We've been asked by a rehabilitation clinic's research group for a powered walking frame for the lower body: an exoskeleton that helps one particular patient stand up from a chair, walk indoors on two crutches and sit down again. They need one, this year, for supervised sessions in their gait lab. He weighs 70 kg and is 300 mm across the hips when seated. It's 435 mm from his hip joint to the knee and 415 mm from knee to ankle, and we want to correct either length by about 10 mm after the first fitting. His thigh is 500 mm round and his calf 350 mm. He sits on an ordinary office chair, so nothing hard may lie under his thighs.

It has to give 60 N m at each hip and 80 N m at each knee at the peak, 38 and 52 N m continuously, at 65 and 85 degrees a second. The hips must move from 20 degrees back to 90 forward, the knees from straight to 95 degrees. His feet are limp and mustn't drag. He trains between parallel bars that stand 650 mm apart, and the frame must fit between them. Keep it under 20 kg without the battery. The lab has a fused 24 V battery that stands outside the frame and can take current back, and crutches whose switches send their commands by radio. He must be able to stop the thing himself, and if he does, or if the supply fails, his knees must not fold.

Money matters, but this is a mid-priced research device: spend on what keeps him upright and save on the rest. We're an ordinary prototype shop with casting, printing, composites, sheet work, welding, machining and sewing in house or nearby, board makers, and the usual catalogue suppliers. Nothing that only pays off in a series, please.

The designer's answer:

**What goes to the floor and what goes through the frame**

The patient stands on the frame's soles, so his 700 N goes straight to the floor. The joints carry the drive torques and the frame's own weight, about 170 N. That weight hangs to one side, because a leg outside the thigh has its foot well inboard. A third case is misuse: the wearer's full weight on one stirrup that is off the floor.

**Fitting the motors between the bars**

With nothing hard allowed under the thighs, both legs run outside the wearer's. The simplest drive is a motor in line with each joint. At the hip that puts 147 mm of gearmotor outside the upright, whose face is 186 mm from the middle: 666 mm over both sides before any coupling. At the knee, 186 mm of motor and brake on a plate at 181 mm makes 734 mm. The bars allow 650.

So the motors turn through a right angle. The hip motor stands upright on a shelf, and the knee motor lies along the thigh. The widest place is then the knee housings, at 552 mm.

**Getting the torque through slim gearheads**

The hip has a 90 W motor with a 64:1 head, a 2:1 bevel pair and a 5:1 planet stage, 640:1 in all. It gives 0.105 N m × 640 × 0.57 = 38 N m at 3.6 A, and 60 N m at 5.7 A. The knee has a 150 W motor, a 98:1 head, a 5:1 planet stage and equal bevel gears, 490:1 in all. It gives 0.177 × 490 × 0.6 = 52 N m at 5.9 A. The controllers allow it 9.1 A, for 80 N m; 9 A would give 79. The required speeds mean about 6,900 rpm at both motors, or 76 W and 129 W at rated torque.

Putting the whole ratio in the gearhead would save the separate reducer, but the head and coupling would then see over 80 N m at the knee. The 42 mm head takes 22 N m and the coupling 25. With the last 5:1 behind the coupling, they carry about 17 N m.

**Hanging the leg at the hip**

With 700 N on one stirrup, 91.5 mm inboard of the hip bearing, the joint is tilted with 64 N m. The gearbox should not carry that, so the leg hangs on a 30 × 55 × 10 mm crossed roller bearing in the upright. It bears 8.36 kN × 21 mm = 176 N m. The foot of the bought bevel box clamps its outer ring. The flange sits in the inner ring and takes the torque through two keys.

Two 5 mm pins in the flange run in closed arcs in the upright and stop the hip at 30 degrees back and 100 forward. At 60 N m each takes 60 / (2 × 0.0215) = 1.4 kN. The round flange covers the arcs, so they cannot pinch.

**A knee housing that can be opened**

The bevel gears carry the full 80 N m. Module 2.5 with 20 teeth gives a tooth force of about 3.9 kN at the mean radius of 20.8 mm, and roughly 440 MPa at the root, which calls for case-hardened 16MnCr5. Module 1.5 teeth on a gear of the same size would see nearly half as much again.

One milled block would need a cavity 85 mm deep and 58 mm high with bearing seats in opposite walls. I build the housing from 10 mm plates of 6061 instead, located by dowels. Each is simple to mill, and the backlash can be shimmed. A 6004 bearing in the base plate locates the shaft. The 6001 in the outer plate floats by 1 mm, so the two cannot fight each other. A lug on the flange meets 10 mm pins at 0 and 110 degrees.

**Thin strips from knee to foot**

The ankle needs no motor, since the weight passes through the sole. It swings freely, 20 degrees toe up and only 4 down, so that a limp foot can drop only a little. The stirrup is folded 304 and runs on plastic bushes.

The lower leg plate is 3 mm thick. The frame's 170 N acts 75 mm to its side, over the 32.8 mm of width that a row of bolt holes leaves: 170 × 75 / (32.8 × 3² / 6) = 260 MPa. Soft stainless would yield, so the plate is hard-rolled 301. The face plates at hip and knee are 420, hardened to 45 HRC.

**Tying the hips together**

Apart from the soft belts, only the back plate joins the two sides. It is 5052, 6 mm thick and 120 mm high, with about 300 mm between its folds. At 60 N m it twists by 60,000 × 300 / (26,000 × 120 × 6³ / 3) = 0.08 rad, nearly 5 degrees. At 4 mm it would be over 15. Two dowels, 102 mm apart in each lap, take 0.6 kN each.

**Making one of each**

Nothing here pays for a die or a mould. Plates that hold bearings or motors are milled, with seats and dowel holes in one set-up where they share a face. Links, waist sides and foot parts are laser-cut and folded, and their fitted holes are finished after folding. Flanges, shafts and pins are turned. One link bracket serves as thigh and shank on both sides. Motors, gears, reducers, bearings, couplings and controllers are bought.

The cuffs are webbing with hook and loop tape, clamped to the links by screwed bars. They close on thighs of 450 to 550 mm and calves of 300 to 400 mm.

**Stopping without falling**

A latching stop button, clamped to a crutch grip and wired through the supply plug, opens a loop that disables the controllers and drops the supply relays. Spring-applied brakes on the knee motors then hold 0.2 × 490 = 98 N m at the joint. A lost battery does the same. The hip motors are shorted, which damps them but does not hold them. Absolute encoders keep their zeros, so he can be seated from wherever he stopped.

Four motors at their peak draw 2 × (5.7 + 9.1) = 29.6 A, and at their rating 19 A. The main fuse is 25 A, so full peaks must stay short; its time curve has to be checked against standing up. Controllers and main board sit in clear boxes behind the waist, with keyed plugs. The knee leads hang in a loop under the hip between two clips, so that they follow the thigh.

**Putting it together, and getting back in**

The knee shaft, reducer and hip units are built aside first. The back plate and waist sides follow, then the hip units, flanges, thighs, knees, shanks and feet, and last boxes, boards and straps. A knee opens by its outer plate, and a motor comes off with its own mounting plate. Link holes at 11 mm pitch set the leg lengths.

**Check against the brief**

- Quantity: met. One frame needs no series tooling. Delivery this year isn't shown; the makers' lead times have to be asked.
- Width: met, 552 mm against 650. The stronger knee drive may add (650 − 552) / 2 = 49 mm a side at the very most.
- Room for the hips: met, with 322 mm at the joints, 314 mm between the ends of the thigh bolts and 309 mm between the edges of the thigh links. A wearer much broader than 300 mm will not fit.
- Leg lengths: met, 435 and 415 mm, with steps of 11 mm for the 10 or so asked.
- Thigh and calf: met, 500 and 350 mm lie inside the cuffs' ranges.
- Chair: met for the thighs, since only the straps pass under them. The loop of the knee leads hangs beside them, up to 96 mm below the hip joint, and is to be tried on the chair. A thigh 500 mm round reaches only about 80 mm below its middle, so on a wide seat the loop would lie on the cushion and must be led higher. Armrests would have to stand more than 530 mm apart to clear the hip drives and their leads, and the boxes reach 65 mm behind the back plate, so he cannot lean right back. The clinic has to say whether his chair allows both.
- Travel: met, hip −30 to 100 degrees against −20 to 90, knee 0 to 110 against 0 to 95.
- Torque and speed: to be tested. The knee's calculated peak, 52 × 9.1 / 5.9 = 80 N m, rests on an assumed efficiency. So do the other torques, all with about 1% to spare at most; if they fall short, larger motors are needed.
- Mass: to be weighed. The budget is 15 kg, but the pieces add up to about 17, still under 20. That leaves 3 kg for the stronger knee brakes, their drive and the thicker lower leg plates.
- Limp feet: the stop at 4 degrees is there; toe clearance is to be tested in walking.
- Battery and crutch radio: provided for, to be tested together.
- Stop and lost supply: not met yet. Each knee brake holds 98 N m by calculation, but the knee reducer is rated for 80, and 700 N on one bent leg passes 98 N m once it acts 140 mm from the knee. The knees need stronger brakes and a stronger drive between brake and joint, with cuffs that hold as much, all sized for his worst bent stance; that torque has to be worked out, and will cost mass and width. The stop button comes with the frame and sits on a crutch grip, as both his hands are taken.
- Cost: not costed. The drives and milled plates have to be priced before any order.

The weak spots stay open. The waist twists by about 5 degrees at peak hip torque; if that is too much for his gait, the back plate must be thicker. The hips are only damped after a stop, so he must lean on his crutches; if he can't, the hip motors need brakes too. Both are questions for the clinic. And the thin strips are not made to carry a hanging wearer: 700 N on a raised stirrup gives 1,070 MPa in the lower leg plate, close to its yield. That plate must be 4 mm thick, for 1,070 × 3² / 4² = 600 MPa. Whether hard-rolled 301 can be had and folded at 4 mm must still be checked, and whether the knees hold in mid-step with 0.11 kg more on each leg must be worked out. The hardened face plates can stay, with 700 × 74 / (40.8 × 3² / 6) = 850 MPa at the hip, where 420 at 45 HRC yields at roughly 1,200.

The stronger knee brakes with their drive and cuffs, the thicker lower leg plates, and the stop button with its clamp and lead are not in the model that follows yet. They must be settled before he wears the frame.

design.py (build123d, millimetres) builds the pieces and their assembly, and ends with product, the parts list, where each made piece names the folder of its shop programs. Its other words: bodies: what moves as one, the first standing still; joins: how the copies of a body hold; joints: a tree, each at 0 in the pose drawn; stops: copies that meet at the end of a range; couples: gears, screws, belts and cables; cables: drawn only; order: each copy with the way it comes from, and how far; show: about six seconds of the product at work; carries: the load of its use; yearly: how many are made in a year; spec: the ratings, loads, sizes and flows of such a product; drives: what moves each axis; balances: it walks, flies, swims or balances. Part 1 of 4:

FILE: design.py
"""Lower limb walking exoskeleton, seated: powered hips and knees, free ankles."""
import math

from build123d import *


# ---- Skeleton. The wearer faces -y; the left leg is at +x. Sizes named _X count from the middle plane.
THIGH, SHANK, ANKLE_Z = 435, 415, 68
LEAN, THIGH_DROP = 6, 2
SWING = {"left": 2, "right": 4}
HIP_RANGE, KNEE_RANGE = (-30, 100), (0, 110)  # flexion from the upright stance, between hard stops
TOE_UP, TOE_DOWN = 20, 4  # the ankle's stops keep a limp foot from dropping
SIDES = {"left": 1, "right": -1}

# ---- Stock and fasteners
PLATE, BRACKET_T, STEEL_T, BACK_T, ACRYLIC_T, WEBBING_T, PCB_T = 10, 4, 3, 6, 3, 1.5, 1.6
BRACKET_BEND, STEEL_BEND, BACK_BEND = 8, 4, 10  # inside radii
LEG_T, LEG_BEND = 3, 12  # the lower leg's hard-rolled sheet, which takes no tighter bend
LEAD_IN = 0.5
PITCH = {3: 0.5, 4: 0.7, 5: 0.8, 6: 1, 8: 1.25}
CLEAR = {3: 3.4, 4: 4.5, 5: 5.5, 6: 6.6, 8: 9}
COUNTERBORE = {4: (7.5, 4), 6: (11, 6)}  # diameter, depth
HEAD_D = {3: 5.5, 4: 7, 5: 8.5, 6: 10}  # ISO 4762
HEX_KEY = {3: 2.5, 4: 3, 5: 4, 6: 5}
BUTTON = {5: (9.5, 2.75, 3)}  # ISO 7380: head, height, key
COUNTERSUNK = {8: (17.92, 5)}  # ISO 10642: head, key
NUT = {4: (7, 3.2), 5: (8, 4.7), 6: (10, 5.2)}  # ISO 4032: across flats, height
WASHER = {4: (4.3, 9, 0.8)}  # ISO 7089
BELT_WASHER = (5.3, 15, 1.2)  # ISO 7093
BEARING = {6001: (12, 17.1, 28, 8), 6004: (20, 27, 42, 12)}  # bore, over the inner ring, outside, width
HIP_BEARING, HIP_ROLLERS = (30, 55, 10), (42.1, 3.8)  # crossed rollers: bore, outside, width; their circle and size
TAPER_OD, TAPER_T, TAPER_CONE, TAPER_CUP, TAPER_RACE = 35, 11.75, 11, 10, (13.6, 15.9)  # 30202
ROLLERS, ROLLER_D, ROLLER_L, ROLLER_LEAN, ROLLER_AT = 14, (4.4, 5), 7.5, 11, (12.45, 5.9)
CIRCLIP = {10: (9.6, 3.3, 1.8), 15: (14.3, 3.6, 2.2), 20: (19, 4, 2.6)}  # DIN 471: groove, lug, back
CIRCLIP_T, GROOVE_W = {10: 1, 15: 1, 20: 1.2}, {10: 1.1, 15: 1.1, 20: 1.3}
SHIM_OD, SHIM_T, SHAFT_END = {10: 16, 15: 21, 20: 28}, {10: 0.5, 15: 1, 20: 1}, 3  # DIN 988
KEY = {8: (2, 1.2, 1), 12: (4, 2.5, 1.8), 20: (6, 3.5, 2.8)}  # DIN 6885 by shaft: width, depth in the shaft, depth in the hub
EDGE_THREAD, SMALL_THREAD = 14, 12  # depths of the M6 and M4 holes in plate edges
BEARING_FIT = 0.01  # m5 and N7: these rings are pressed on and in
SEAT = {6001: BEARING[6001][2], 6004: BEARING[6004][2] - BEARING_FIT}  # H7, in which the far bearing floats, and N7
DOWEL_D, DOWEL_L, DOWEL_OUT = 4, 16, 5  # ISO 2338 m6: dowels locate every plate that carries a bearing or a motor
PIN_FIT, PIN_SLIP, REAM_STOCK = 0.01, 0.02, 0.2  # a dowel is tight in one plate and slides in the other
DOWEL_TIGHT, DOWEL_EASY = DOWEL_D - PIN_FIT, DOWEL_D + PIN_SLIP
NIP = 0.3  # a flange that clamps a bearing's ring stands this far off its plate, whatever the ring's width tolerance
LIGHT_DEEP = 7  # lightening pockets in the covered faces of the plates

# ---- Link bracket: one piece serves as thigh and shank
LINK_L, LINK_WEB, LINK_WING, LINK_ANGLE, WING_CUT = 255, 58, 30, 25, 20
LINK_ROW, HOLE_PITCH, HOLE_EDGE = 15, 11, 10
LINK_STATIONS = [HOLE_EDGE + k * HOLE_PITCH for k in range(5)]  # length adjustment, from each end
LINK_HOLES = [(e * (LINK_L / 2 - s), r * LINK_ROW) for e in (1, -1) for s in LINK_STATIONS for r in (1, -1)]
LINK_WINDOW, LINK_BAR, LINK_WINDOW_R = (61, 43), 6, 4  # the windows keep clear of the bends
STRAP_STATIONS, STRAP_HOLE = (0, 48, 80), 19  # M4 holes along the wings, each way from the middle, and their distance from the bend
BOLT_SPAN = 3 * HOLE_PITCH

# ---- Joint flange and face plate
UPRIGHT_X, HIP_GAP, KNEE_GAP = 176, 2, 3  # inner face of the upright; room behind the flanges. 322 are clear between the screw heads of the hips
SHAFT_D, KEY_L = 20, 18  # both joints drive through two opposed keys
FLANGE_D, FLANGE_T, SPIGOT_D, FLANGE_PCD, FLANGE_SCREWS = 54, 7, 30, 42, 8
FLANGE_HOLES = [(FLANGE_PCD / 2 * math.cos(a), FLANGE_PCD / 2 * math.sin(a)) for a in (math.tau * k / FLANGE_SCREWS for k in range(FLANGE_SCREWS))]
FACE_W, FACE_L, FACE_BOLT = 54, 107, 66
FACE_HOLES = [(FACE_BOLT + k * BOLT_SPAN, r * LINK_ROW) for k in (0, 1) for r in (1, -1)]
HIP_FACE_X = UPRIGHT_X - HIP_GAP - FLANGE_T  # the face of the flange
BASE_X = HIP_FACE_X + BRACKET_T  # inner face of the knee base plate
KNEE_FACE_X = BASE_X - KNEE_GAP - FLANGE_T
HIP_SPIGOT_L, KNEE_SPIGOT_L, KNEE_HUB_L = STEEL_T, 7, 4
HIP_SEAT, HIP_SHOULDER_D, END_RECESS = 8, 37, (26, 4)  # the bearing's depth in the upright; what bears on its inner ring; room for the end plate
END_PLATE_D, END_PLATE_T, END_SCREW, END_SINK, END_SHORT = 25.8, 6.5, 8, 18, 0.5  # hub and stub end short, so that the screw clamps the inner ring
THIGH_START, SHANK_START = FACE_BOLT - LINK_STATIONS[1], FACE_BOLT - LINK_STATIONS[0]

# ---- Hard stops
# Hip: two pins in the back of the flange run in closed arcs in a collar of the upright, which the flange covers. 60 N m puts 1.4 kN on each
HIP_STOP, HIP_STOP_L = dict(pin=5, at=21.5, play=0.2), 10  # the pin, its distance from the axis, its room in the arc
COLLAR_H, COLLAR_BORE, COLLAR_RELIEF = HIP_GAP - 0.5, 40, 0.4  # the teeth between the arcs stand clear of the bearing's inner ring
HIP_STOP_TURN = 180 / FLANGE_SCREWS  # the pins stand midway between two screws
HIP_STOP_HOLES = [(e * HIP_STOP["at"] * math.cos(math.radians(HIP_STOP_TURN)), e * HIP_STOP["at"] * math.sin(math.radians(HIP_STOP_TURN))) for e in (1, -1)]
HIP_MIDDLE = sum(HIP_RANGE) / 2  # at this flexion the pins stand one above the other, so that one upright serves both sides
HIP_RING_TURN = HIP_MIDDLE - HIP_STOP_TURN  # of the ring of screws in the hip's face plate
# Knee: a lug on the rim of the flange meets two steel pins in the base plate, under the face plate
KNEE_STOP = dict(pin=10, at=33, tip=36)  # the pin, its distance from the axis, the reach of the lug
STOP_L, LUG_ANGLE = 18, 22  # from the middle of the lug to the middle of the pin that it meets
KNEE_STOP_HOLES = [[(-KNEE_STOP["at"] * math.cos(a), -e * KNEE_STOP["at"] * math.sin(a)) for a in map(math.radians, (KNEE_RANGE[0] - LUG_ANGLE, KNEE_RANGE[1] + LUG_ANGLE))] for e in SIDES.values()]

# ---- Last planet stage of each joint: it lies behind the coupling, which so carries a fifth of its torque
SUN_TEETH, RING_TEETH, PLANETS, PLANET_FACE = 12, 48, 4, 10
STAGE_RATIO = 1 + RING_TEETH / SUN_TEETH
HIP_STAGE_MODULE, KNEE_STAGE_MODULE = 0.8, 1

# ---- Hip unit; heights count from the hip axis
UPRIGHT_W, UPRIGHT_LOW, UPRIGHT_TOP, UPRIGHT_BORE = 66, -33, 181, 49
UPRIGHT_WINDOW = (30, 42, 96)  # width, from, to. 700 N on one stirrup bends the rails with 168 MPa at their counterbores
UPRIGHT_POCKET, TAP_MOUTH = (20, 117, 176), 8  # under the waist side: width, from, to; the countersinks of the rows of holes
WINDOW_R = 5
WAIST_COLUMN, WAIST_ROWS = 16, [123 + 12 * k for k in range(5)]  # height adjustment of the waist
UPRIGHT_TAPS = [(c * WAIST_COLUMN, z) for z in WAIST_ROWS for c in (1, -1)]
WAIST_BOLTS = [(c * WAIST_COLUMN, z) for z in (WAIST_ROWS[0], WAIST_ROWS[3]) for c in (1, -1)]
HIP_AXIS = 30  # motor axis, from the upright's outer face
HIP_AXIS_X = UPRIGHT_X + PLATE + HIP_AXIS
BOX, BOX_HOLES, BOX_NECK_D, BOX_NECK_TOP, BOX_COVER_D, BOX_COVER_T, BOX_CAP = 46, 30, 32, 52, 42, 5, (30, 9)
BOX_MODULE, BOX_WHEEL, BOX_PINION, BOX_FACE, BOX_ROOM = 1, 32, 16, 6, 34
BOX_BEARING, BOX_INPUT_BEARING, BOX_WALL, BOX_THREAD = (10, 19, 5), (8, 22, 7), 20, 7
BOX_SUN_AT, BOX_STAGE_AT = 9, 14.5  # from the apex toward the wearer: the sun's bearing, the planets
BOX_FOOT, BOX_FOOT_H, BOX_RIM_D, BOX_RIM_T = 8, 65, 58, 5  # the box's mounting flange, from the upright, and its rim round the bearing
BOX_FOOT_SCREWS = [(c * 18.5, r * 27.5) for c in (1, -1) for r in (1, -1)]
HIP_INPUT_D = 8
CHEEK_L, CHEEK_H, CHEEK_CUT, CHEEK_SCREW, CLOVER = 56, 62, 9, 24, (32, 13)
CHEEK_RELIEF = (8, 38, 6.5)  # for the rim of the box's flange: long, high, deep
CHEEK_HOLES = [(HIP_AXIS + a * BOX_HOLES / 2, b * BOX_HOLES / 2) for a in (1, -1) for b in (1, -1)]
SHELF_TOP, SHELF_L, SHELF_W, SHELF_CUT, SHELF_LEG, SHELF_LEG_T = 110, 56, 62, 10, 33, 12
SHELF_GAP, SHELF_POCKET = 36, (17, 3, 4)  # between the two posts of the leg; underneath: from, rim, deep
SHELF_SCREWS = [(c * 26, drop) for drop in (PLATE / 2, 25) for c in (1, -1)]  # across, below the shelf's top
SHELF_DOWELS = [(c * 16, SHELF_TOP - PLATE / 2) for c in (1, -1)]
UPRIGHT_SCREWS = [(c * (BOX + PLATE) / 2, r * CHEEK_SCREW) for c in (1, -1) for r in (1, -1)] + [(y, SHELF_TOP - drop) for y, drop in SHELF_SCREWS]
HIP_COUPLING = 61

# ---- Gearmotors: the maker's catalogue sizes
HIP_MOTOR = dict(head_d=32, head_l=55, ring=4, can_d=35, can_l=70, shaft_d=8, shaft_l=26, pilot=19, pcd=26, screw=3, ratio=64, stages=3, brake_l=0, encoder_l=18)
KNEE_MOTOR = dict(head_d=42, head_l=88, ring=4, can_d=40, can_l=71, shaft_d=12, shaft_l=24, pilot=28, pcd=35, screw=4, ratio=98, stages=4, brake_l=11, encoder_l=12)
HEAD_FLANGE, MOTOR_END = 6, 2
HEAD_WALL, HEAD_NOSE, PILOT_L, ROTOR_SHAFT_D = 3, 14, 2, 4
ENCODER_D, ENCODER_REACH, ENCODER_LID, ENCODER_SCREW = 30, 26, 3, 10
BRAKE_DISC, BRAKE_WALL = (30, 1.5), 1.5
COUPLING_D, COUPLING_L, COUPLING_HUB, JAW_BORE, CLAMP_AT, CLAMP_SEAT, SLIT = 30, 35, 12, 14, 10, 4, 1

# ---- Knee unit; lengths count from the knee axis toward the hip
KNEE_H, ARM_H, KNEE_FRONT, KNEE_ROOM, KNEE_AXIS = 78, 74, 43, 85, 42  # KNEE_AXIS: motor axis, from the base plate's outer face
KNEE_AXIS_X, OUTER_X = BASE_X + PLATE + KNEE_AXIS, BASE_X + PLATE + KNEE_ROOM
MITRE_MODULE, MITRE_TEETH, MITRE_FACE, MITRE_BACKLASH, PRESSURE_ANGLE = 2.5, 20, 12, 0.15, 20
MITRE_FRONT, MITRE_BACK, PINION_BACK, MITRE_HUB_D, MITRE_SCREW = 18, 37, 31, 32, 33  # from the apex
SPLINE_D, SPLINE_ROOT, SPLINE_TEETH = 15, 12.8, 14  # DIN 5480, 15 x 1, under the pinion
INPUT_AT = 41
KNEE_REAR, BASE_REAR = INPUT_AT + PLATE, 190
BASE_WINDOW = (52, 112, 32)  # from, to, width. 700 N on one stirrup bends the rails with 164 MPa at the spare counterbores
BASE_POCKET, OUTER_POCKET = (140, 185, 18), (20, 39, 52)  # under the link, and behind the boss: from, to, width
CAP_D, CAP_T, CAP_PCD, CAP_PLAY = 56, 2.5, 49, 0.2  # the cap that holds the 6004, which alone locates the shaft
CAP_HOLES = [(CAP_PCD / 2 * math.cos(a), CAP_PCD / 2 * math.sin(a)) for a in (math.tau * k / 3 for k in range(3))]
FLOAT = 1  # room behind the 6001, for the tolerances of the box and the backlash shim
BASE_SEAT, BASE_BORE = 8, 36
OUTER_BOSS_D, OUTER_BOSS_L, OUTER_BORE, RELIEF_D, RELIEF_L = 34, 7, 13, 22, 1
REDUCER_W, REDUCER_CUT, REDUCER_BLOCK = 58, 5, 12  # the block behind the input plate
REDUCER_NOSE_D, REDUCER_COVER_D, REDUCER_HOLES, REDUCER_END = 52, 44, 45, 72
REDUCER_BEARING, SUN_BEARING = (25, 37, 7), (12, 21, 5)
REDUCER_FROM = PINION_BACK + SHIM_T[SPLINE_D]
REDUCER_SCREWS = [(KNEE_AXIS + a * REDUCER_HOLES / 2, b * REDUCER_HOLES / 2) for a in (1, -1) for b in (1, -1)]
INPUT_TIES = [(KNEE_ROOM - PLATE, r * (KNEE_H - PLATE) / 2) for r in (1, -1)]  # screws into the closing plates
MOTOR_PLATE_AT, MOTOR_FOOT, KNEE_COUPLING, KNEE_SCREW = 110, 26, 73, 30
MOTOR_SEAT, MOTOR_BORE = 2.5, 16
MOTOR_LAND, MOTOR_RIM = 23, 3  # what the pockets in the motor plate's back leave from the axis, and at the edges
CLOSING_STATIONS, CLOSING_DOWELS, NOTCH_W = (-36, 0), (-24, 16), 8
CLOSING_POCKET, POCKET_DEEP = (20, -37, 35), 8  # underneath: from the sides, from, to
CLOSING_SCREWS, CLOSING_PINS = ([(y, r * (KNEE_H - PLATE) / 2) for y in stations for r in (1, -1)] for stations in (CLOSING_STATIONS, CLOSING_DOWELS))
INPUT_SCREWS = [(INPUT_AT + PLATE / 2, r * KNEE_SCREW) for r in (1, -1)]
INPUT_PINS, MOTOR_PINS = [(INPUT_AT + PLATE / 2, r * 16) for r in (1, -1)], [(128, r * 8) for r in (1, -1)]
MOTOR_SCREW_PITCH = 14
MOTOR_SCREWS = [[(MOTOR_PLATE_AT + PLATE / 2 + k * MOTOR_SCREW_PITCH, r * KNEE_SCREW) for r in (1, -1)] for k in (-1, 0, 1)]  # spare, edge, foot
BASE_SCREWS = CLOSING_SCREWS + INPUT_SCREWS + [p for pair in MOTOR_SCREWS for p in pair]
LINK_END = THIGH - THIGH_START - LINK_L
BASE_TAPS = [(LINK_END + s, r * LINK_ROW) for s in LINK_STATIONS[:4] for r in (1, -1)]
CROSS_D, STUB_D = 15, 12  # the output shaft between wheel and far bearing, where it carries no torque
OUTPUT_BORE = (7, 70)  # that part is hollow
OUTPUT_FROM, OUTPUT_SHOULDER, OUTPUT_TO = KNEE_FACE_X - KNEE_SPIGOT_L - SHAFT_END, OUTER_X - OUTER_BOSS_L, OUTER_X + 8
OUTPUT_GROOVES = (KNEE_FACE_X - KNEE_SPIGOT_L - GROOVE_W[SHAFT_D], KNEE_AXIS_X - MITRE_FRONT)  # where each begins
OUTPUT_STEP = KNEE_AXIS_X - MITRE_FRONT + 4
FLANGE_END, WHEEL_KEY_AT = KNEE_FACE_X + FLANGE_T + KNEE_HUB_L, KNEE_AXIS_X - (MITRE_FRONT + MITRE_BACK) / 2
OUTPUT_KEYS = (((OUTPUT_FROM + FLANGE_END) / 2, FLANGE_END - OUTPUT_FROM + KEY[SHAFT_D][0]), (WHEEL_KEY_AT, KEY_L + KEY[SHAFT_D][0]))  # middle, length; the first runs out of the end

# ---- Lower leg and foot; heights count from the ankle axis
LEG_W, LEG_TOP, JOG_AT, JOG, JOG_ANGLE = 46, 168, 95, 22, 55
LEG_HOLES = [(r * LINK_ROW, SHANK - SHANK_START - LINK_L + s) for s in LINK_STATIONS for r in (1, -1)]
BAND_LOW, BAND_TOP, BAND_BACK = 4, 34, 48
FOOT_W, FOOT_TOE, EAR_R, SOLE_T, ANKLE_GAP = 100, 60, 29, 2, 1.5
FOOT_NECK, FOOT_NOSE = -14, -36  # the sloping front edge of the side walls
FOOT_WINDOW = [(-27, -46, 2), (3, -46, 2), (-5, -28, 2), (-19, -26, 2)]
FOOT_SLIT = ((7, -28), (17, -44), 5)
FOOT_SLOT, FOOT_SLOT_PITCH = (68, 7), 20
STRAP_SLOT, STRAP_BAR = (27, 4), 9  # the strap goes round the bar between this slot and the sloping edge
LEG_X = KNEE_FACE_X + BRACKET_T  # inner face of the lower leg plate's upper part
FOOT_X = LEG_X - JOG - ANKLE_GAP - FOOT_W / 2
FORK = FOOT_W / 2 + ANKLE_GAP  # from the foot's middle to the cheeks that carry it
PIN_D, PIN_L, PIN_FLANGE_D, PIN_FLANGE_T, PIN_SCREW, PIN_PLAY = 10, 11, 36, 7, 12, 0.06  # the hard anodising takes 0.025 of the play
EAR_PLAY = 0.2  # a shim and a circlip inside each ear keep it on its pin
PIN_GROOVE = LEG_T + STEEL_T + ANKLE_GAP + EAR_PLAY + SHIM_T[PIN_D]
BUSH_D, BUSH_FLANGE_D, BUSH_FLANGE_T = 12, 18, 1
STOP_R, STOP_M, STOP_PLAY = 25, 6, 0.3  # the heads of two screws run in the notches of the ears

# ---- Waist frame
SIDE_FRONT, SIDE_REAR, SIDE_WINGS, SIDE_ANGLE, SIDE_LOW, SIDE_TOP = -25, 33, (27, 34), 22, 113, 301
BACK_Y, BACK_LOW, BACK_TOP, TAB_START = 102, 142, 262, 7
BACK_WINDOW, BACK_WINDOW_X, BACK_WINDOW_R = (26, 26), 115, 6  # the windows keep clear of the bends
BACK_WINDOW_PITCH = 70  # the lower windows, and the bar between them
CLIP_D, CLIP_W, CLIP_T, CLIP_SCREW, CLIP_END, SIDE_CLIP, BACK_CLIP = 6, 10, 1.2, 11, 16, (8, 124), (77, 160)
BELT_W, BELT_Z, BACK_BELT_Z, BELT_SCREW, BELT_HOLE = 116, 209, 197, 50, 20
BELT_LAP, BELT_TUCK = 75, 150  # how far the outer and the inner half reach past the middle
TAB_BOLT, TAB_SCREW, TAB_ROW, CORNER_Z = 19, 50, 20, 216  # along the rear wing, from its bend
LAP_SCREW, LAP_DOWEL, LAP_ROWS, LAP_DOWEL_D, LAP_DOWEL_L = 28, 15, (-65, 37), 6, 10  # two more screws and two dowels, far apart, in each lap of the back plate
CORNER_BOX, CORNER_START, CORNER_WINDOW = (94, 108), 6, (36, 20)
CENTRE_BOX, CENTRE_Z, CENTRE_SCREWS, CENTRE_PORT = (128, 100), 231, (31, (19, -30)), (68, 36)
CORNER_VENT, CORNER_VENT_AT, CENTRE_VENT, CENTRE_VENT_AT = (34, 54), (22, 0), (48, 70), (0, -9)  # windows in the walls that face the back plate
POST_AF, POST_STUD, POST_L, SPACER_L, WALL_T = 5.5, 6, 20, 10, 6
CORNER_DEEP, CENTRE_DEEP = (SPACER_L + decks * (PCB_T + POST_L) for decks in (1, 2))
CORNER_MID = CORNER_START + CORNER_BOX[0] / 2
CONTROLLER, CONTROLLER_HOLES = (78, 76), (70, 68)
DECK, DECK_HOLES, DECK_DROP = (100, 64), (92, 56), 10  # both boards of the centre box
TERMINAL_H = 10  # screw terminals of the power board
SOCKET = {"Encoder": (20, 9, 9), "Lead": (10, 8, 8), "Feed": (8, 14, 8), "Bus": (6, 9, 8)}  # keyed headers, no two of one size
PLUG_IN, PLUG_H, RELAY, RELAY_AT = 6, 7, (12, 13, 10), (28, 23)
PLUG_GRIP = 0.06
MOTOR_PORT, ENCODER_PORT, SUPPLY_PORT, BUS_PORT = (-11, 32), (8, 32), (31, 7), (31, -9)  # on a controller
CORNER_PORT, PLUG_AT = (32, 22), (85, 100, 4)
POWER_TERMINAL_X, POWER_IN_Y, POWER_OUT_Y, LOGIC_OUT = 43, 0, 14, (-24, 25)  # on the power board
SIGNAL_TERMINAL_X, CONTROL_Y, STOP_Y = 44, -11, -19  # its small terminals, for the controllers' logic and the stop button
MAIN_SUPPLY, RADIO_AT, CONVERTER_AT, MAIN_BUS = (-24, 26), (-18, 7), (0, -18), (32, -12)  # on the main board
RADIO, CONVERTER = (33, 24, 8), (40, 18, 10)

# ---- Pads and straps; sections are across the link and inward from its outer face
PAD, PAD_T, PAD_AT, PAD_WINDOW = (245, 106), 10, 13.8, (110, 36)
THIGH_STRAP_W, SHANK_STRAP_W, FOOT_STRAP_W, WIDE_TAPE, TAPE_T = 120, 50, 25, 100, 1
# Each cuff is a strap and a flap, which close on each other by hook and loop tape. Without a wearer their spare length lies rolled and folded.
THIGH_LOOP = [(-54, 41, 10), (78, 41, 25), (102, 10, 14), (80, -16, 12), (62, -2, 6), (78, 14, 6), (89, 6)]  # with the flap it closes on thighs of 450 to 550 round
THIGH_FOLD = [(59, 25, 4), (-46, 25, 3.5), (-46, 34, 3.5), (70, 34, 12), (84, 21)]
SHANK_LOOP = [(-64, 40, 14), (-44, 62, 14), (44, 62, 14), (70, 38, 14), (71, 4)]  # with the flap it closes on calves of 300 to 400 round
SHANK_FOLD = [(58, 27, 4), (-52, 27, 4), (-52, 38, 4), (6, 38)]
THIGH_CUFF, SHANK_CUFF = STRAP_STATIONS[2] / 2, (STRAP_STATIONS[1] + STRAP_STATIONS[2]) / 2  # their middles, along the link
STRAP_START, STRAP_TURN, BAR_W, BAR_T = 4, 36, 14, 3  # along a wing; the bars that clamp the webbing to it
STAY, STAY_L, STAY_AT = (20, 12, 5), 200, 24  # middle line of the rolled band: wide, deep, corner
FOOT_LOOP, FOOT_FOLD = [(14, -6, 20), (-14, -6, 20), (-41, 5.5, 20), (-64, 5.5)], [(14, -9.5, 20), (-42, -9.5)]  # they close on insteps up to 90 high
FOOT_EYE, FOOT_TAIL = 6, 20  # the eye round the bar, and where its sewn-back tail ends

UP = (Align.CENTER, Align.CENTER, Align.MIN)
DOWN = (Align.CENTER, Align.CENTER, Align.MAX)


# ======================================================================== sketches and features
def outline(corners):
    """A face from corners (x, y) or (x, y, radius)."""
    points, runs = [Vector(*c[:2]) for c in corners], []
    for k, (corner, p) in enumerate(zip(corners, points)):
        if len(corner) < 3:
            runs.append([p])
            continue
        a, b = (points[k - 1] - p).normalized(), (points[(k + 1) % len(points)] - p).normalized()
        half, r = math.acos(a.dot(b)) / 2, corner[2]
        runs.append([p + a * (r / math.tan(half)), p + (a + b).normalized() * (r / math.sin(half) - r), p + b * (r / math.tan(half))])
    edges = []
    for run, after in zip(runs, runs[1:] + runs[:1]):
        if len(run) == 3:
            edges.append(Edge.make_three_point_arc(*run))
        if (after[0] - run[-1]).length > 1e-6:
            edges.append(Edge.make_line(run[-1], after[0]))
    face = Face(Wire(edges))
    return face if face.normal_at().Z > 0 else -face


def strip(path, t, aside=0):
    """The section of a bent strip from its middle line: two ends (x, y), and bends (x, y, radius) between them; aside moves it to the left of that line."""
    points = [Vector(*p[:2]) for p in path]
    ways = [(b - a).normalized() for a, b in zip(points, points[1:])]
    faces = {aside + t / 2: [], aside - t / 2: []}
    for corner, p, a, b in zip(path, points, ways[:1] + ways, ways + ways[-1:]):
        left = Vector(-(a + b).Y, (a + b).X) / (1 + a.dot(b))
        for off, corners in faces.items():
            q = p + left * off
            corners.append((q.X, q.Y, *(r - off * math.copysign(1, a.cross(b).Z) for r in corner[2:])))
    left, right = faces.values()
    return outline(left + right[::-1])


def oblong(x0, x1, y0, y1, r=None):
    return [(x, y, r) if r else (x, y) for x, y in ((x0, y0), (x1, y0), (x1, y1), (x0, y1))]


def four(size):
    return [(a * size[0] / 2, b * size[1] / 2) for a in (1, -1) for b in (1, -1)]


def flipped(path):
    """The other half of a symmetric path."""
    return [(-p[0], *p[1:]) for p in path[::-1]]


def drill(spots, d, depth, along=(0, 0, -1)):
    """Holes from these spots on a face."""
    with Locations(*(Plane(p, z_dir=along).location for p in spots)):
        Cylinder(d / 2, depth, align=UP, mode=Mode.SUBTRACT)


def tap(spots, m, depth, along):
    """Blind tapped holes: the drill goes three pitches deeper."""
    drill(spots, m, depth, along)
    drill(spots, m - PITCH[m], depth + 3 * PITCH[m], along)


def counterbore(spots, m, along):
    drill(spots, CLEAR[m], PLATE, along)
    drill(spots, *COUNTERBORE[m], along)


def notches(spots):
    """These counterbores break through the plate's edges; a slot takes off the feather that each would leave."""
    with Locations([(x, math.copysign(KNEE_H / 2, y), 0) for x, y in spots]):
        Box(NOTCH_W, PLATE, COUNTERBORE[6][1], align=UP, mode=Mode.SUBTRACT)


def seat(spot, d, depth, along):
    """A bearing seat with its lead-in."""
    drill([spot], d, depth, along)
    with Locations(Plane(spot, z_dir=along).location):
        Cone(d / 2 + LEAD_IN, d / 2, LEAD_IN, align=UP, mode=Mode.SUBTRACT)


def level(points, z):
    return [(x, y, z) for x, y in points]


def turned(profile):
    """A round body from its half section (radius, z)."""
    revolve(Plane.XZ * outline(profile), Axis.Z)


def dowel_holes(spots, d, depth, along):
    """Blind reamed holes: the drill goes a little deeper."""
    drill(spots, d, depth, along)
    drill(spots, round(d - REAM_STOCK, 1), depth + 0.5, along)


def keyway(bore, z0, z1, count=1):
    width, _, depth = KEY[bore]
    with Locations((0, 0, z0)), PolarLocations(0, count):
        Box(bore / 2 + depth, width, z1 - z0, align=(Align.MIN, Align.CENTER, Align.MIN), mode=Mode.SUBTRACT)


def keyseats(d, middle, length):
    """Two opposed keyseats in a shaft along z."""
    width, depth, _ = KEY[d]
    slot = outline(oblong(-length / 2, length / 2, -width / 2, width / 2, width / 2))
    for e in (1, -1):
        extrude(Plane((e * (d / 2 - depth), 0, middle), (0, 0, 1), (e, 0, 0)) * slot, width, mode=Mode.SUBTRACT)


def fitted_key(d, end, length, count=1):
    """The square-ended keys that a bought shaft along z comes with."""
    width, depth, _ = KEY[d]
    with Locations((0, 0, end)), PolarLocations(d / 2 - depth, count):
        Box(width, width, length, align=(Align.MIN, Align.CENTER, Align.MAX))


def spline(tip, root):
    """The outline of the pinion's spline, with straight flanks"""
    steps = ((root, -0.33), (tip, -0.15), (tip, 0.15), (root, 0.33))
    return outline([(d / 2 * math.cos(a), d / 2 * math.sin(a)) for k in range(SPLINE_TEETH) for d, part in steps for a in [math.tau * (k + part) / SPLINE_TEETH]])


def groove(d, z):
    """A circlip groove that begins at z."""
    revolve(Plane.XZ * outline(oblong(CIRCLIP[d][0] / 2, d, z, z + GROOVE_W[d])), Axis.Z, mode=Mode.SUBTRACT)


def face_screws(motor, x=0):
    """The four face screws of a gearhead whose axis stands at x."""
    return [(x + a, b) for a, b in four([motor["pcd"] / math.sqrt(2)] * 2)]


def wing(bend, hand, angle, along, inward=0):
    """A place on a bracket's wing, as (across, inward from the web's outer face): along it from the bend, and inward from its middle."""
    c, s = math.cos(math.radians(angle)), math.sin(math.radians(angle))
    return bend + hand * (along * c - inward * s), BRACKET_T / 2 + along * s + inward * c


def wing_plane(bend, hand, angle, inward):
    """A face of that wing in the bracket's frame: y runs out along the wing, z points away from the wearer."""
    c, s = math.cos(math.radians(angle)), math.sin(math.radians(angle))
    return Plane((0, *wing(bend, hand, angle, 0, inward)), (-hand, 0, 0), (0, hand * s, -c))


def bracket(length, bends, wings, angle):
    """A shallow channel along x that cups the wearer, who is at +z; the corners of its wings are cut off."""
    r = BRACKET_BEND + BRACKET_T / 2
    path = [wing(bends[0], -1, angle, wings[0]), (bends[0], BRACKET_T / 2, r), (bends[1], BRACKET_T / 2, r), wing(bends[1], 1, angle, wings[1])]
    extrude(Plane.YZ * strip(path, BRACKET_T), length / 2, both=True)
    for bend, hand, reach in zip(bends, (-1, 1), wings):
        for end in (1, -1):
            corner = [(end * (length / 2 + 1), reach - WING_CUT - 1), (end * (length / 2 + 1), reach + 1), (end * (length / 2 - WING_CUT - 1), reach + 1)]
            extrude(wing_plane(bend, hand, angle, 0) * outline(corner), BRACKET_T, both=True, mode=Mode.SUBTRACT)


def pierce(plane, points, d, depth):
    drill([plane.from_local_coords(p) for p in points], d, depth, -plane.z_dir)


def bevel_teeth(module, teeth, mate, face, hub):
    """A straight bevel gear about z with its apex at the origin and a tooth gap on +x; hub is its section behind the rim."""
    r, z = module * teeth / 2, module * mate / 2
    cone = math.hypot(r, z)
    toe, sin, cos = 1 - face / cone, r / cone, z / cone
    tip, root, back = ((r + h * cos, z - h * sin) for h in (module, -1.25 * module, -2.2 * module))
    turned([(root[0] * toe, root[1] * toe), (tip[0] * toe, tip[1] * toe), tip, back, *hub(back[1], root[1] * toe)])
    pitch = r / cos
    base = pitch * math.cos(math.radians(PRESSURE_ANGLE))

    def flank(radius):  # the involute of the spur gear that lies on the back cone
        roll = lambda q: math.tan(a := math.acos(min(base / q, 1))) - a
        half = (math.pi * module + MITRE_BACKLASH * module / MITRE_MODULE) / 4 / pitch + roll(radius) - roll(pitch)
        return radius * math.cos(half) - pitch, radius * math.sin(half)

    low, mid, high = flank(max(base, pitch - module)), flank(pitch + 0.1 * module), flank(pitch + 1.2 * module)
    gaps = []
    for size in (0.95 * toe, 1.05):
        with BuildSketch(Plane((r * size, 0, z * size), (cos, 0, -sin), (sin, 0, cos)), mode=Mode.PRIVATE) as gap:
            with BuildLine():
                for hand in (1, -1):
                    ThreePointArc(*[(x * size, hand * y * size) for x, y in (low, mid, high)])
                Polyline([(x * size, y * size) for x, y in (low, (-1.2 * module, 0.9 * low[1]), (-1.2 * module, -0.9 * low[1]), (low[0], -low[1]))])
                Line((high[0] * size, high[1] * size), (high[0] * size, -high[1] * size))
            make_face()
        gaps.append(gap.sketch.face())
    cutter = loft(gaps, ruled=True, mode=Mode.PRIVATE)
    with PolarLocations(0, teeth):
        add(cutter, mode=Mode.SUBTRACT)


# ======================================================================== milled plates
UPRIGHT_OUTLINE = oblong(UPRIGHT_LOW, UPRIGHT_TOP, -UPRIGHT_W / 2, UPRIGHT_W / 2)
UPRIGHT_OPENING = oblong(*UPRIGHT_WINDOW[1:], -UPRIGHT_WINDOW[0] / 2, UPRIGHT_WINDOW[0] / 2, WINDOW_R)
CHEEK_OUTLINE = [(0, -CHEEK_H / 2), (CHEEK_L - CHEEK_CUT, -CHEEK_H / 2), (CHEEK_L, CHEEK_CUT - CHEEK_H / 2), (CHEEK_L, CHEEK_H / 2 - CHEEK_CUT), (CHEEK_L - CHEEK_CUT, CHEEK_H / 2), (0, CHEEK_H / 2)]
CLOVER_ARM = [(CLOVER[0] / 2, -CLOVER[1] / 2, WINDOW_R), (CLOVER[0] / 2, CLOVER[1] / 2, WINDOW_R), (CLOVER[1] / 2, CLOVER[1] / 2, 4)]
CLOVER_OUTLINE = [(HIP_AXIS + c * x - s * y, s * x + c * y, r) for c, s in ((1, 0), (0, 1), (-1, 0), (0, -1)) for x, y, r in CLOVER_ARM]
SHELF_OUTLINE = [(0, -SHELF_W / 2), (SHELF_L - SHELF_CUT, -SHELF_W / 2), (SHELF_L, SHELF_CUT - SHELF_W / 2), (SHELF_L, SHELF_W / 2 - SHELF_CUT), (SHELF_L - SHELF_CUT, SHELF_W / 2), (0, SHELF_W / 2)]
BASE_EDGE = [(-KNEE_FRONT, KNEE_H / 2), (KNEE_REAR, KNEE_H / 2), (KNEE_REAR + (KNEE_H - ARM_H) / 2 + 1, ARM_H / 2, WINDOW_R), (BASE_REAR, ARM_H / 2)]
BASE_OUTLINE = BASE_EDGE + [(x, -y, *r) for x, y, *r in BASE_EDGE[::-1]]
UPRIGHT_HOLLOW = oblong(*UPRIGHT_POCKET[1:], -UPRIGHT_POCKET[0] / 2, UPRIGHT_POCKET[0] / 2, WINDOW_R)
BASE_HOLLOW, OUTER_HOLLOW = (oblong(a, b, -width / 2, width / 2, WINDOW_R) for a, b, width in (BASE_POCKET, OUTER_POCKET))
MOTOR_HOLLOWS = [oblong(KNEE_AXIS + MOTOR_LAND, KNEE_ROOM - MOTOR_RIM, MOTOR_RIM - ARM_H / 2, ARM_H / 2 - MOTOR_RIM, WINDOW_R),
                 *(oblong(KNEE_AXIS - MOTOR_LAND + MOTOR_RIM, KNEE_AXIS + MOTOR_LAND - MOTOR_RIM, e * MOTOR_LAND, e * (ARM_H / 2 - MOTOR_RIM), WINDOW_R) for e in (1, -1))]
SHELF_NOTCH = oblong(-PLATE, SHELF_LEG_T + PLATE, -SHELF_GAP / 2, SHELF_GAP / 2, 6)
SHELF_HOLLOW = [(max(x - SHELF_POCKET[1], SHELF_POCKET[0]), y - math.copysign(SHELF_POCKET[1], y), 6) for x, y in SHELF_OUTLINE]
CHEEK_POCKET = oblong(-PLATE, CHEEK_RELIEF[0], -CHEEK_RELIEF[1] / 2, CHEEK_RELIEF[1] / 2, WINDOW_R)
BASE_OPENING = oblong(*BASE_WINDOW[:2], -BASE_WINDOW[2] / 2, BASE_WINDOW[2] / 2, WINDOW_R)
OUTER_OUTLINE = oblong(-KNEE_FRONT, KNEE_REAR, -KNEE_H / 2, KNEE_H / 2)
CROSS_OUTLINE = oblong(0, KNEE_ROOM, -KNEE_H / 2, KNEE_H / 2)
MOTOR_OUTLINE = oblong(0, KNEE_ROOM, -ARM_H / 2, ARM_H / 2)
CLOSING_OUTLINE = oblong(0, KNEE_ROOM, -KNEE_FRONT, INPUT_AT)
CLOSING_HOLLOW = oblong(CLOSING_POCKET[0], KNEE_ROOM - CLOSING_POCKET[0], *CLOSING_POCKET[1:], 7)
CHEEK_TAPS = [(0, r * CHEEK_SCREW, PLATE / 2) for r in (1, -1)]
SHELF_TAPS = [(0, y, drop) for y, drop in SHELF_SCREWS]
INPUT_TAPS = [(0, y, PLATE / 2) for _, y in INPUT_SCREWS]
MOTOR_TAPS = [[(0, y, s - MOTOR_PLATE_AT) for s, y in row] for row in MOTOR_SCREWS[1:]]
CLOSING_TAPS, CLOSING_SOCKETS = ([([(x, y, PLATE / 2) for y in stations], (way, 0, 0)) for x, way in ((0, 1), (KNEE_ROOM, -1))] for stations in (CLOSING_STATIONS, CLOSING_DOWELS))
CLOSING_TIES = [(x, INPUT_AT, PLATE / 2) for x in (INPUT_TIES[0][0], KNEE_ROOM - INPUT_TIES[0][0])]  # one for a left knee, one for a right
SHELF_SOCKETS = [(0, y, SHELF_TOP - z) for y, z in SHELF_DOWELS]
INPUT_SOCKETS = [(0, y, PLATE / 2) for _, y in INPUT_PINS]
MOTOR_SOCKETS = [(0, y, s - MOTOR_PLATE_AT) for s, y in MOTOR_PINS]
EDGE_SOCKET, FACE_SOCKET, SHELF_SOCKET = DOWEL_L - DOWEL_OUT, DOWEL_OUT + 1, DOWEL_L - PLATE + 1  # depths of the dowel holes


def swapped(points):
    return [(b, a) for a, b in points]


def stop_arcs():
    """The bore of the upright's collar: an arc for each stop pin, and a tooth between their ends."""
    half = (HIP_RANGE[1] - HIP_RANGE[0]) / 2 - math.degrees(HIP_STOP["play"] / HIP_STOP["at"])
    with BuildSketch(mode=Mode.PRIVATE) as room:
        Circle(COLLAR_BORE / 2)
        for turn in (0, 180):
            SlotArc(Edge.make_circle(HIP_STOP["at"], start_angle=turn - half, end_angle=turn + half), HIP_STOP["pin"] + 2 * HIP_STOP["play"])
    return room.sketch.face()


def make_upright():
    """x runs up from the hip axis; z = 0 is the wearer's side."""
    with BuildPart() as upright:
        extrude(outline(UPRIGHT_OUTLINE), PLATE)
        Cylinder(FLANGE_D / 2, COLLAR_H, align=DOWN)
        extrude(outline(UPRIGHT_OPENING), PLATE, mode=Mode.SUBTRACT)
        extrude(outline(UPRIGHT_HOLLOW), LIGHT_DEEP, mode=Mode.SUBTRACT)
        extrude(stop_arcs(), PLATE, both=True, mode=Mode.SUBTRACT)
        drill([(0, 0, PLATE)], UPRIGHT_BORE, HIP_SEAT + COLLAR_RELIEF)
        seat((0, 0, PLATE), HIP_BEARING[1], HIP_SEAT, (0, 0, -1))  # crossed roller bearing, H7
        drill(level(swapped(SHELF_DOWELS), PLATE), DOWEL_TIGHT, PLATE)
        with Locations(level(swapped(UPRIGHT_TAPS), PLATE)):
            CounterSinkHole(3, TAP_MOUTH / 2, PLATE, counter_sink_angle=90)
        counterbore(level(swapped(UPRIGHT_SCREWS + BOX_FOOT_SCREWS), 0), 4, (0, 0, 1))
    return upright.part


def make_hip_cheek():
    """Two of these hold the bevel box; x runs out from the upright."""
    with BuildPart() as cheek:
        extrude(outline(CHEEK_OUTLINE), PLATE)
        extrude(outline(CLOVER_OUTLINE), PLATE, mode=Mode.SUBTRACT)
        extrude(Plane.XY.offset(PLATE) * outline(CHEEK_POCKET), -CHEEK_RELIEF[2], mode=Mode.SUBTRACT)
        counterbore(level(CHEEK_HOLES, 0), 4, (0, 0, 1))
        tap(CHEEK_TAPS, 4, SMALL_THREAD, (1, 0, 0))
    return cheek.part


def make_hip_shelf():
    """The motor stands on z = 0; the leg hangs toward +z."""
    with BuildPart() as shelf:
        extrude(outline(SHELF_OUTLINE), PLATE)
        extrude(outline(oblong(0, SHELF_LEG_T, -SHELF_W / 2, SHELF_W / 2)), SHELF_LEG)
        extrude(Plane.XY.offset(PLATE) * outline(SHELF_NOTCH), SHELF_LEG, mode=Mode.SUBTRACT)
        extrude(Plane.XY.offset(PLATE) * outline(SHELF_HOLLOW), -SHELF_POCKET[2], mode=Mode.SUBTRACT)
        seat((HIP_AXIS, 0, 0), HIP_MOTOR["pilot"], PLATE, (0, 0, 1))
        drill(level(face_screws(HIP_MOTOR, HIP_AXIS), PLATE), CLEAR[3], PLATE)
        tap(SHELF_TAPS[:2], 4, SMALL_THREAD, (1, 0, 0))
        drill(SHELF_TAPS[2:], 4, SHELF_LEG_T, (1, 0, 0))
        dowel_holes(SHELF_SOCKETS, DOWEL_EASY, SHELF_SOCKET, (1, 0, 0))
    return shelf.part


def make_knee_base_plate():
    """x runs from the knee axis toward the hip; z = 0 is the wearer's side."""
    with BuildPart() as plate:
        extrude(outline(BASE_OUTLINE), PLATE)
        extrude(outline(BASE_OPENING), PLATE, mode=Mode.SUBTRACT)
        extrude(outline(BASE_HOLLOW), LIGHT_DEEP, mode=Mode.SUBTRACT)
        drill([(0, 0, PLATE)], BASE_BORE, PLATE)
        seat((0, 0, PLATE), SEAT[6004], BASE_SEAT, (0, 0, -1))  # bearing 6004, N7
        dowel_holes(level(CLOSING_PINS + INPUT_PINS, PLATE), DOWEL_EASY, FACE_SOCKET, (0, 0, -1))
        drill(level(MOTOR_PINS, PLATE), DOWEL_TIGHT, PLATE)
        drill(level(sum(KNEE_STOP_HOLES, []), PLATE), KNEE_STOP["pin"] - PIN_FIT, PLATE)
        counterbore(level(BASE_SCREWS, 0), 6, (0, 0, 1))
        notches(CLOSING_SCREWS)
        drill(level(BASE_TAPS, PLATE), 6, PLATE)
        drill(level(CAP_HOLES, PLATE), 3, PLATE)
    return plate.part


def make_knee_outer_plate():
    """z = 0 is the outside; the boss stands in the box."""
    top = PLATE + OUTER_BOSS_L
    with BuildPart() as plate:
        extrude(outline(OUTER_OUTLINE), PLATE)
        Cylinder(OUTER_BOSS_D / 2, top, align=UP)
        extrude(Plane.XY.offset(PLATE) * outline(OUTER_HOLLOW), -LIGHT_DEEP, mode=Mode.SUBTRACT)
        seat((0, 0, top), SEAT[6001], BEARING[6001][3] + FLOAT, (0, 0, -1))  # bearing 6001, H7
        dowel_holes(level(CLOSING_PINS, PLATE), DOWEL_EASY, FACE_SOCKET, (0, 0, -1))
        drill([(0, 0, top)], RELIEF_D, BEARING[6001][3] + FLOAT + RELIEF_L)  # clears the inner ring
        drill([(0, 0, top)], OUTER_BORE, top)
        counterbore(level(CLOSING_SCREWS, 0), 6, (0, 0, 1))
        notches(CLOSING_SCREWS)
    return plate.part


def make_knee_input_plate():
    """x runs out from the base plate; the reducer stands on z = 0."""
    with BuildPart() as plate:
        extrude(outline(CROSS_OUTLINE), PLATE)
        seat((KNEE_AXIS, 0, 0), REDUCER_NOSE_D, PLATE, (0, 0, 1))  # the reducer's nose, H7
        drill(level(REDUCER_SCREWS, PLATE), CLEAR[4], PLATE)
        counterbore(level(INPUT_TIES, 0), 6, (0, 0, 1))
        notches(INPUT_TIES)
        tap(INPUT_TAPS, 6, EDGE_THREAD, (1, 0, 0))
        dowel_holes(INPUT_SOCKETS, DOWEL_TIGHT, EDGE_SOCKET, (1, 0, 0))
    return plate.part


def make_knee_motor_plate():
    """x runs out from the base plate; z = 0 faces the coupling, and the foot points to the hip."""
    with BuildPart() as plate:
        extrude(outline(MOTOR_OUTLINE), PLATE)
        extrude(outline(oblong(0, PLATE, -ARM_H / 2, ARM_H / 2)), MOTOR_FOOT)
        for hollow in MOTOR_HOLLOWS:
            extrude(Plane.XY.offset(PLATE) * outline(hollow), -LIGHT_DEEP, mode=Mode.SUBTRACT)
        seat((KNEE_AXIS, 0, PLATE), KNEE_MOTOR["pilot"], MOTOR_SEAT, (0, 0, -1))
        drill([(KNEE_AXIS, 0, PLATE)], MOTOR_BORE, PLATE)
        counterbore(level(face_screws(KNEE_MOTOR, KNEE_AXIS), 0), 4, (0, 0, 1))
        tap(MOTOR_TAPS[0], 6, EDGE_THREAD, (1, 0, 0))
        drill(MOTOR_TAPS[1], 6, PLATE, (1, 0, 0))
        drill(MOTOR_SOCKETS, DOWEL_EASY, PLATE, (1, 0, 0))
    return plate.part


def make_knee_closing_plate():
    """Top and bottom of the box, each with its pocket underneath."""
    with BuildPart() as plate:
        extrude(outline(CLOSING_OUTLINE), PLATE)
        extrude(outline(CLOSING_HOLLOW), POCKET_DEEP, mode=Mode.SUBTRACT)
        for spots, along in CLOSING_TAPS:
            tap(spots, 6, EDGE_THREAD, along)
        for spots, along in CLOSING_SOCKETS:
            dowel_holes(spots, DOWEL_TIGHT, EDGE_SOCKET, along)
        tap(CLOSING_TIES, 6, EDGE_THREAD, (0, -1, 0))
    return plate.part


# ======================================================================== turned pieces
HIP_HUB_END = FLANGE_T + HIP_GAP + PLATE - HIP_SEAT + HIP_BEARING[2]
HIP_HUB = [(HIP_SHOULDER_D / 2, FLANGE_T), (HIP_SHOULDER_D / 2, HIP_HUB_END - HIP_BEARING[2]), (HIP_BEARING[0] / 2, HIP_HUB_END - HIP_BEARING[2]),
           (HIP_BEARING[0] / 2, HIP_HUB_END - END_SHORT - LEAD_IN), (HIP_BEARING[0] / 2 - LEAD_IN, HIP_HUB_END - END_SHORT)]
KNEE_HUB = [(SPIGOT_D / 2, FLANGE_T), (SPIGOT_D / 2, FLANGE_T + KNEE_HUB_L - 1.5), (SPIGOT_D / 2 - 1.5, FLANGE_T + KNEE_HUB_L)]
HIP_FLANGE = dict(spigot=HIP_SPIGOT_L, hub=HIP_HUB, rim=FLANGE_D / 2)
KNEE_FLANGE = dict(spigot=KNEE_SPIGOT_L, hub=KNEE_HUB, rim=KNEE_STOP["tip"])


def flange_profile(spigot, hub, rim):
    """z = 0 is the face that the plate is screwed to; the spigot centres the plate."""
    b, h, c = SHAFT_D / 2, SPIGOT_D / 2, LEAD_IN
    return [(b, -spigot), (h - c, -spigot), (h, c - spigot), (h, 0), (rim, 0), (rim, FLANGE_T), *hub, (b, hub[-1][1])]

def knee_rim():
    """The rim, cut back to its lug, whose flanks are hollow and take the pin on a broad band."""
    r = KNEE_STOP["at"] - FLANGE_D / 2
    short = LUG_ANGLE + math.degrees((r - KNEE_STOP["pin"] / 2) / KNEE_STOP["at"])
    with BuildSketch(mode=Mode.PRIVATE) as rim:
        Circle(KNEE_STOP["tip"])
        SlotArc(Edge.make_circle(KNEE_STOP["at"], start_angle=short, end_angle=360 - short), 2 * r, mode=Mode.SUBTRACT)
    return rim.sketch.face()


def flange(sizes):
    turned(flange_profile(**sizes))
    keyway(SHAFT_D, -sizes["spigot"], sizes["hub"][-1][1], 2)
    drill(level(FLANGE_HOLES, FLANGE_T), 5, FLANGE_T)


def make_hip_flange():
    with BuildPart() as piece:
        flange(HIP_FLANGE)
        drill([(0, 0, -HIP_SPIGOT_L)], *END_RECESS, (0, 0, 1))
        drill(level(HIP_STOP_HOLES, FLANGE_T), HIP_STOP["pin"] - PIN_FIT, FLANGE_T)
    return piece.part


def make_knee_flange():
    with BuildPart() as piece:
        flange(KNEE_FLANGE)
        extrude(knee_rim(), 2 * FLANGE_D, both=True, mode=Mode.INTERSECT)
    return piece.part


END_PROFILE = [(0, 0), (END_PLATE_D / 2 - LEAD_IN, 0), (END_PLATE_D / 2, LEAD_IN), (END_PLATE_D / 2, END_PLATE_T - LEAD_IN), (END_PLATE_D / 2 - LEAD_IN, END_PLATE_T), (0, END_PLATE_T)]
CAP_SKIRT, CAP_RECESS_D = BEARING[6004][3] - BASE_SEAT - NIP, BEARING[6004][2] + CAP_PLAY
CAP_PROFILE = [(0, -CAP_SKIRT), (CAP_D / 2 - LEAD_IN, -CAP_SKIRT), (CAP_D / 2, LEAD_IN - CAP_SKIRT), (CAP_D / 2, CAP_T - LEAD_IN), (CAP_D / 2 - LEAD_IN, CAP_T), (0, CAP_T)]


def make_hip_end_plate():
    """z = 0 bears on the flange. It bridges the flange's bore under the end screw's 13 kN; 7.6 kN keep the inner ring's faces shut."""
    with BuildPart() as plate:
        turned(END_PROFILE)
        with Locations((0, 0, END_PLATE_T)):
            CounterSinkHole(CLEAR[END_SCREW] / 2, END_SINK / 2, END_PLATE_T, counter_sink_angle=90)
    return plate.part


def make_knee_bearing_cap():
    """z = 0 bears on the outer ring of the 6004, which centres it."""
    with BuildPart() as cap:
        turned(CAP_PROFILE)
        drill([(0, 0, CAP_T)], BASE_BORE, CAP_T)
        drill([(0, 0, 0)], CAP_RECESS_D, CAP_SKIRT)
        drill(level(CAP_HOLES, CAP_T), CLEAR[3], CAP_T + CAP_SKIRT)
    return cap.part


SHAFT_R, STUB_R = (SHAFT_D + BEARING_FIT) / 2, (STUB_D + BEARING_FIT) / 2
OUTPUT_PROFILE = [(0, OUTPUT_FROM), (SHAFT_R - LEAD_IN, OUTPUT_FROM), (SHAFT_R, OUTPUT_FROM + LEAD_IN), (SHAFT_R, OUTPUT_STEP), (CROSS_D / 2, OUTPUT_STEP + (SHAFT_D - CROSS_D) / 2),
                  (CROSS_D / 2, OUTPUT_SHOULDER), (STUB_R, OUTPUT_SHOULDER), (STUB_R, OUTPUT_TO - LEAD_IN), (STUB_R - LEAD_IN, OUTPUT_TO), (0, OUTPUT_TO)]
PIN_PROFILE = [(0, -PIN_FLANGE_T), (PIN_FLANGE_D / 2 - LEAD_IN, -PIN_FLANGE_T), (PIN_FLANGE_D / 2, LEAD_IN - PIN_FLANGE_T), (PIN_FLANGE_D / 2, 0), ((PIN_D - PIN_PLAY) / 2, 0),
               ((PIN_D - PIN_PLAY) / 2, PIN_L - LEAD_IN), ((PIN_D - PIN_PLAY) / 2 - LEAD_IN, PIN_L), (0, PIN_L)]


def make_knee_output_shaft():
    """z counts from the robot's middle plane."""
    with BuildPart() as shaft:
        turned(OUTPUT_PROFILE)
        with Locations((0, 0, OUTPUT_TO)):
            CounterSinkHole(OUTPUT_BORE[0] / 2, OUTPUT_BORE[0] / 2 + LEAD_IN, OUTPUT_BORE[1], counter_sink_angle=60)
        for z in OUTPUT_GROOVES:
            groove(SHAFT_D, z)
        for middle, length in OUTPUT_KEYS:
            keyseats(SHAFT_D, middle, length)
    return shaft.part


def make_hinge_pin():
    """Hard anodised, for the plastic bush. 700 N on the toe edge bends it with 30 MPa; its groove bears 1 kN along the axis."""
    with BuildPart() as pin:
        turned(PIN_PROFILE)
        groove(PIN_D, PIN_GROOVE)
        drill([(s * PIN_SCREW, 0, 0) for s in (1, -1)], CLEAR[5], PIN_FLANGE_T)
    return pin.part


# ======================================================================== sheet metal
def link_wing(hand, along, inward):
    return wing(hand * LINK_WEB / 2, hand, LINK_ANGLE, along, inward)


LINK_WINGS = [wing_plane(hand * LINK_WEB / 2, hand, LINK_ANGLE, -BRACKET_T / 2) for hand in (1, -1)]
LINK_STRAP_HOLES = [(x, STRAP_HOLE) for x in sorted({e * x for x in STRAP_STATIONS for e in (1, -1)})]
LINK_OPENINGS = [oblong(x, x + LINK_WINDOW[0], -LINK_WINDOW[1] / 2, LINK_WINDOW[1] / 2, LINK_WINDOW_R) for x in (LINK_BAR / 2, -LINK_BAR / 2 - LINK_WINDOW[0])]


def make_link_bracket():
    with BuildPart() as link:
        bracket(LINK_L, (-LINK_WEB / 2, LINK_WEB / 2), (LINK_WING, LINK_WING), LINK_ANGLE)
        for opening in LINK_OPENINGS:
            extrude(outline(opening), BRACKET_T, mode=Mode.SUBTRACT)
        drill(level(LINK_HOLES, BRACKET_T), CLEAR[6], BRACKET_T)
        for plane in LINK_WINGS:
            pierce(plane, LINK_STRAP_HOLES, 4, BRACKET_T)
    return link.part


def face_plate(turn):
    """Joins a flange to a link; x runs along the link."""
    with BuildPart() as plate:
        extrude(outline([(-FACE_W / 2, -FACE_W / 2, FACE_W / 2), (FACE_L, -FACE_W / 2, 3), (FACE_L, FACE_W / 2, 3), (-FACE_W / 2, FACE_W / 2, FACE_W / 2)]), STEEL_T)
        drill([(0, 0, STEEL_T)], SPIGOT_D + 0.3, STEEL_T)
        with Locations((0, 0, STEEL_T)), PolarLocations(FLANGE_PCD / 2, FLANGE_SCREWS, turn):
            Hole(CLEAR[5] / 2)
        drill(level(FACE_HOLES, STEEL_T), CLEAR[6], STEEL_T)
    return plate.part


def make_face_plate():
    return face_plate(0)


def make_hip_face_plate():
    """It is turned over for the right leg."""
    return face_plate(HIP_RING_TURN)


SIDE_MID = (SIDE_LOW + SIDE_TOP) / 2
SIDE_FRONT_WING, SIDE_REAR_WING = wing_plane(SIDE_FRONT, -1, SIDE_ANGLE, -BRACKET_T / 2), wing_plane(SIDE_REAR, 1, SIDE_ANGLE, -BRACKET_T / 2)
SIDE_BELT_HOLES = [(BELT_Z - SIDE_MID + r * BELT_SCREW, BELT_HOLE) for r in (1, -1)]
LAP_SCREWS, LAP_DOWELS = ([(along, z) for z in LAP_ROWS] for along in (LAP_SCREW, LAP_DOWEL))  # along the wing, and above the middle of the corner box
SIDE_TAB_HOLES = [(SIDE_MID - CORNER_Z - z, along) for along, z in [(TAB_BOLT, TAB_ROW), (TAB_BOLT, -TAB_ROW), *LAP_SCREWS]]
SIDE_DOWEL_HOLES = [(SIDE_MID - CORNER_Z - z, along) for along, z in LAP_DOWELS]
SIDE_WEB_HOLES = [(z - SIDE_MID, y) for y, z in WAIST_BOLTS]


def make_waist_side_left():
    """x runs up, y to the rear, z toward the wearer."""
    with BuildPart() as side:
        bracket(SIDE_TOP - SIDE_LOW, (SIDE_FRONT, SIDE_REAR), SIDE_WINGS, SIDE_ANGLE)
        drill(level(SIDE_WEB_HOLES, BRACKET_T), CLEAR[6], BRACKET_T)
        pierce(SIDE_FRONT_WING, SIDE_BELT_HOLES, 5, BRACKET_T)
        pierce(SIDE_REAR_WING, SIDE_TAB_HOLES, 5, BRACKET_T)
        pierce(SIDE_REAR_WING, SIDE_DOWEL_HOLES, LAP_DOWEL_D + PIN_SLIP, BRACKET_T)
        pierce(SIDE_REAR_WING, [(SIDE_MID - SIDE_CLIP[1], SIDE_CLIP[0])], 4, BRACKET_T)
    return side.part


def make_waist_side_right():
    with BuildPart() as side:
        add(make_waist_side_left())
        mirror(about=Plane.XZ, mode=Mode.REPLACE)
    return side.part


def on_wing(hand, along, outward, radius=None):
    """A place in the waist's plan by the left side's front (-1) or rear (1) wing, outward from the wing's outer face."""
    y, inward = wing(SIDE_REAR if hand > 0 else SIDE_FRONT, hand, SIDE_ANGLE, along, -BRACKET_T / 2 - outward)
    return (UPRIGHT_X - inward, y, radius) if radius else (UPRIGHT_X - inward, y)


def along_wing(hand, outward, y):
    """How far along that wing a line reaches this depth."""
    return abs(y - on_wing(hand, 0, outward)[1]) / math.cos(math.radians(SIDE_ANGLE))


def waist_wing(s, hand, outward, z):
    """The face of a wing of the left (1) or right (-1) side in the waist's frame: x runs out along the wing, z points outward."""
    x, y = on_wing(hand, 0, outward)
    c, n = math.cos(math.radians(SIDE_ANGLE)), math.sin(math.radians(SIDE_ANGLE))
    return Plane((s * x, y, z), (-s * n, hand * c, 0), (s * c, hand * n, 0))


TAB_BOLTS, TAB_SCREWS = ([(along, r * TAB_ROW) for r in (1, -1)] for along in (TAB_BOLT, TAB_SCREW))
UPWARD = {s: math.copysign(1, waist_wing(s, 1, 0, 0).y_dir.Z) for s in SIDES.values()}  # which way y runs on each rear wing
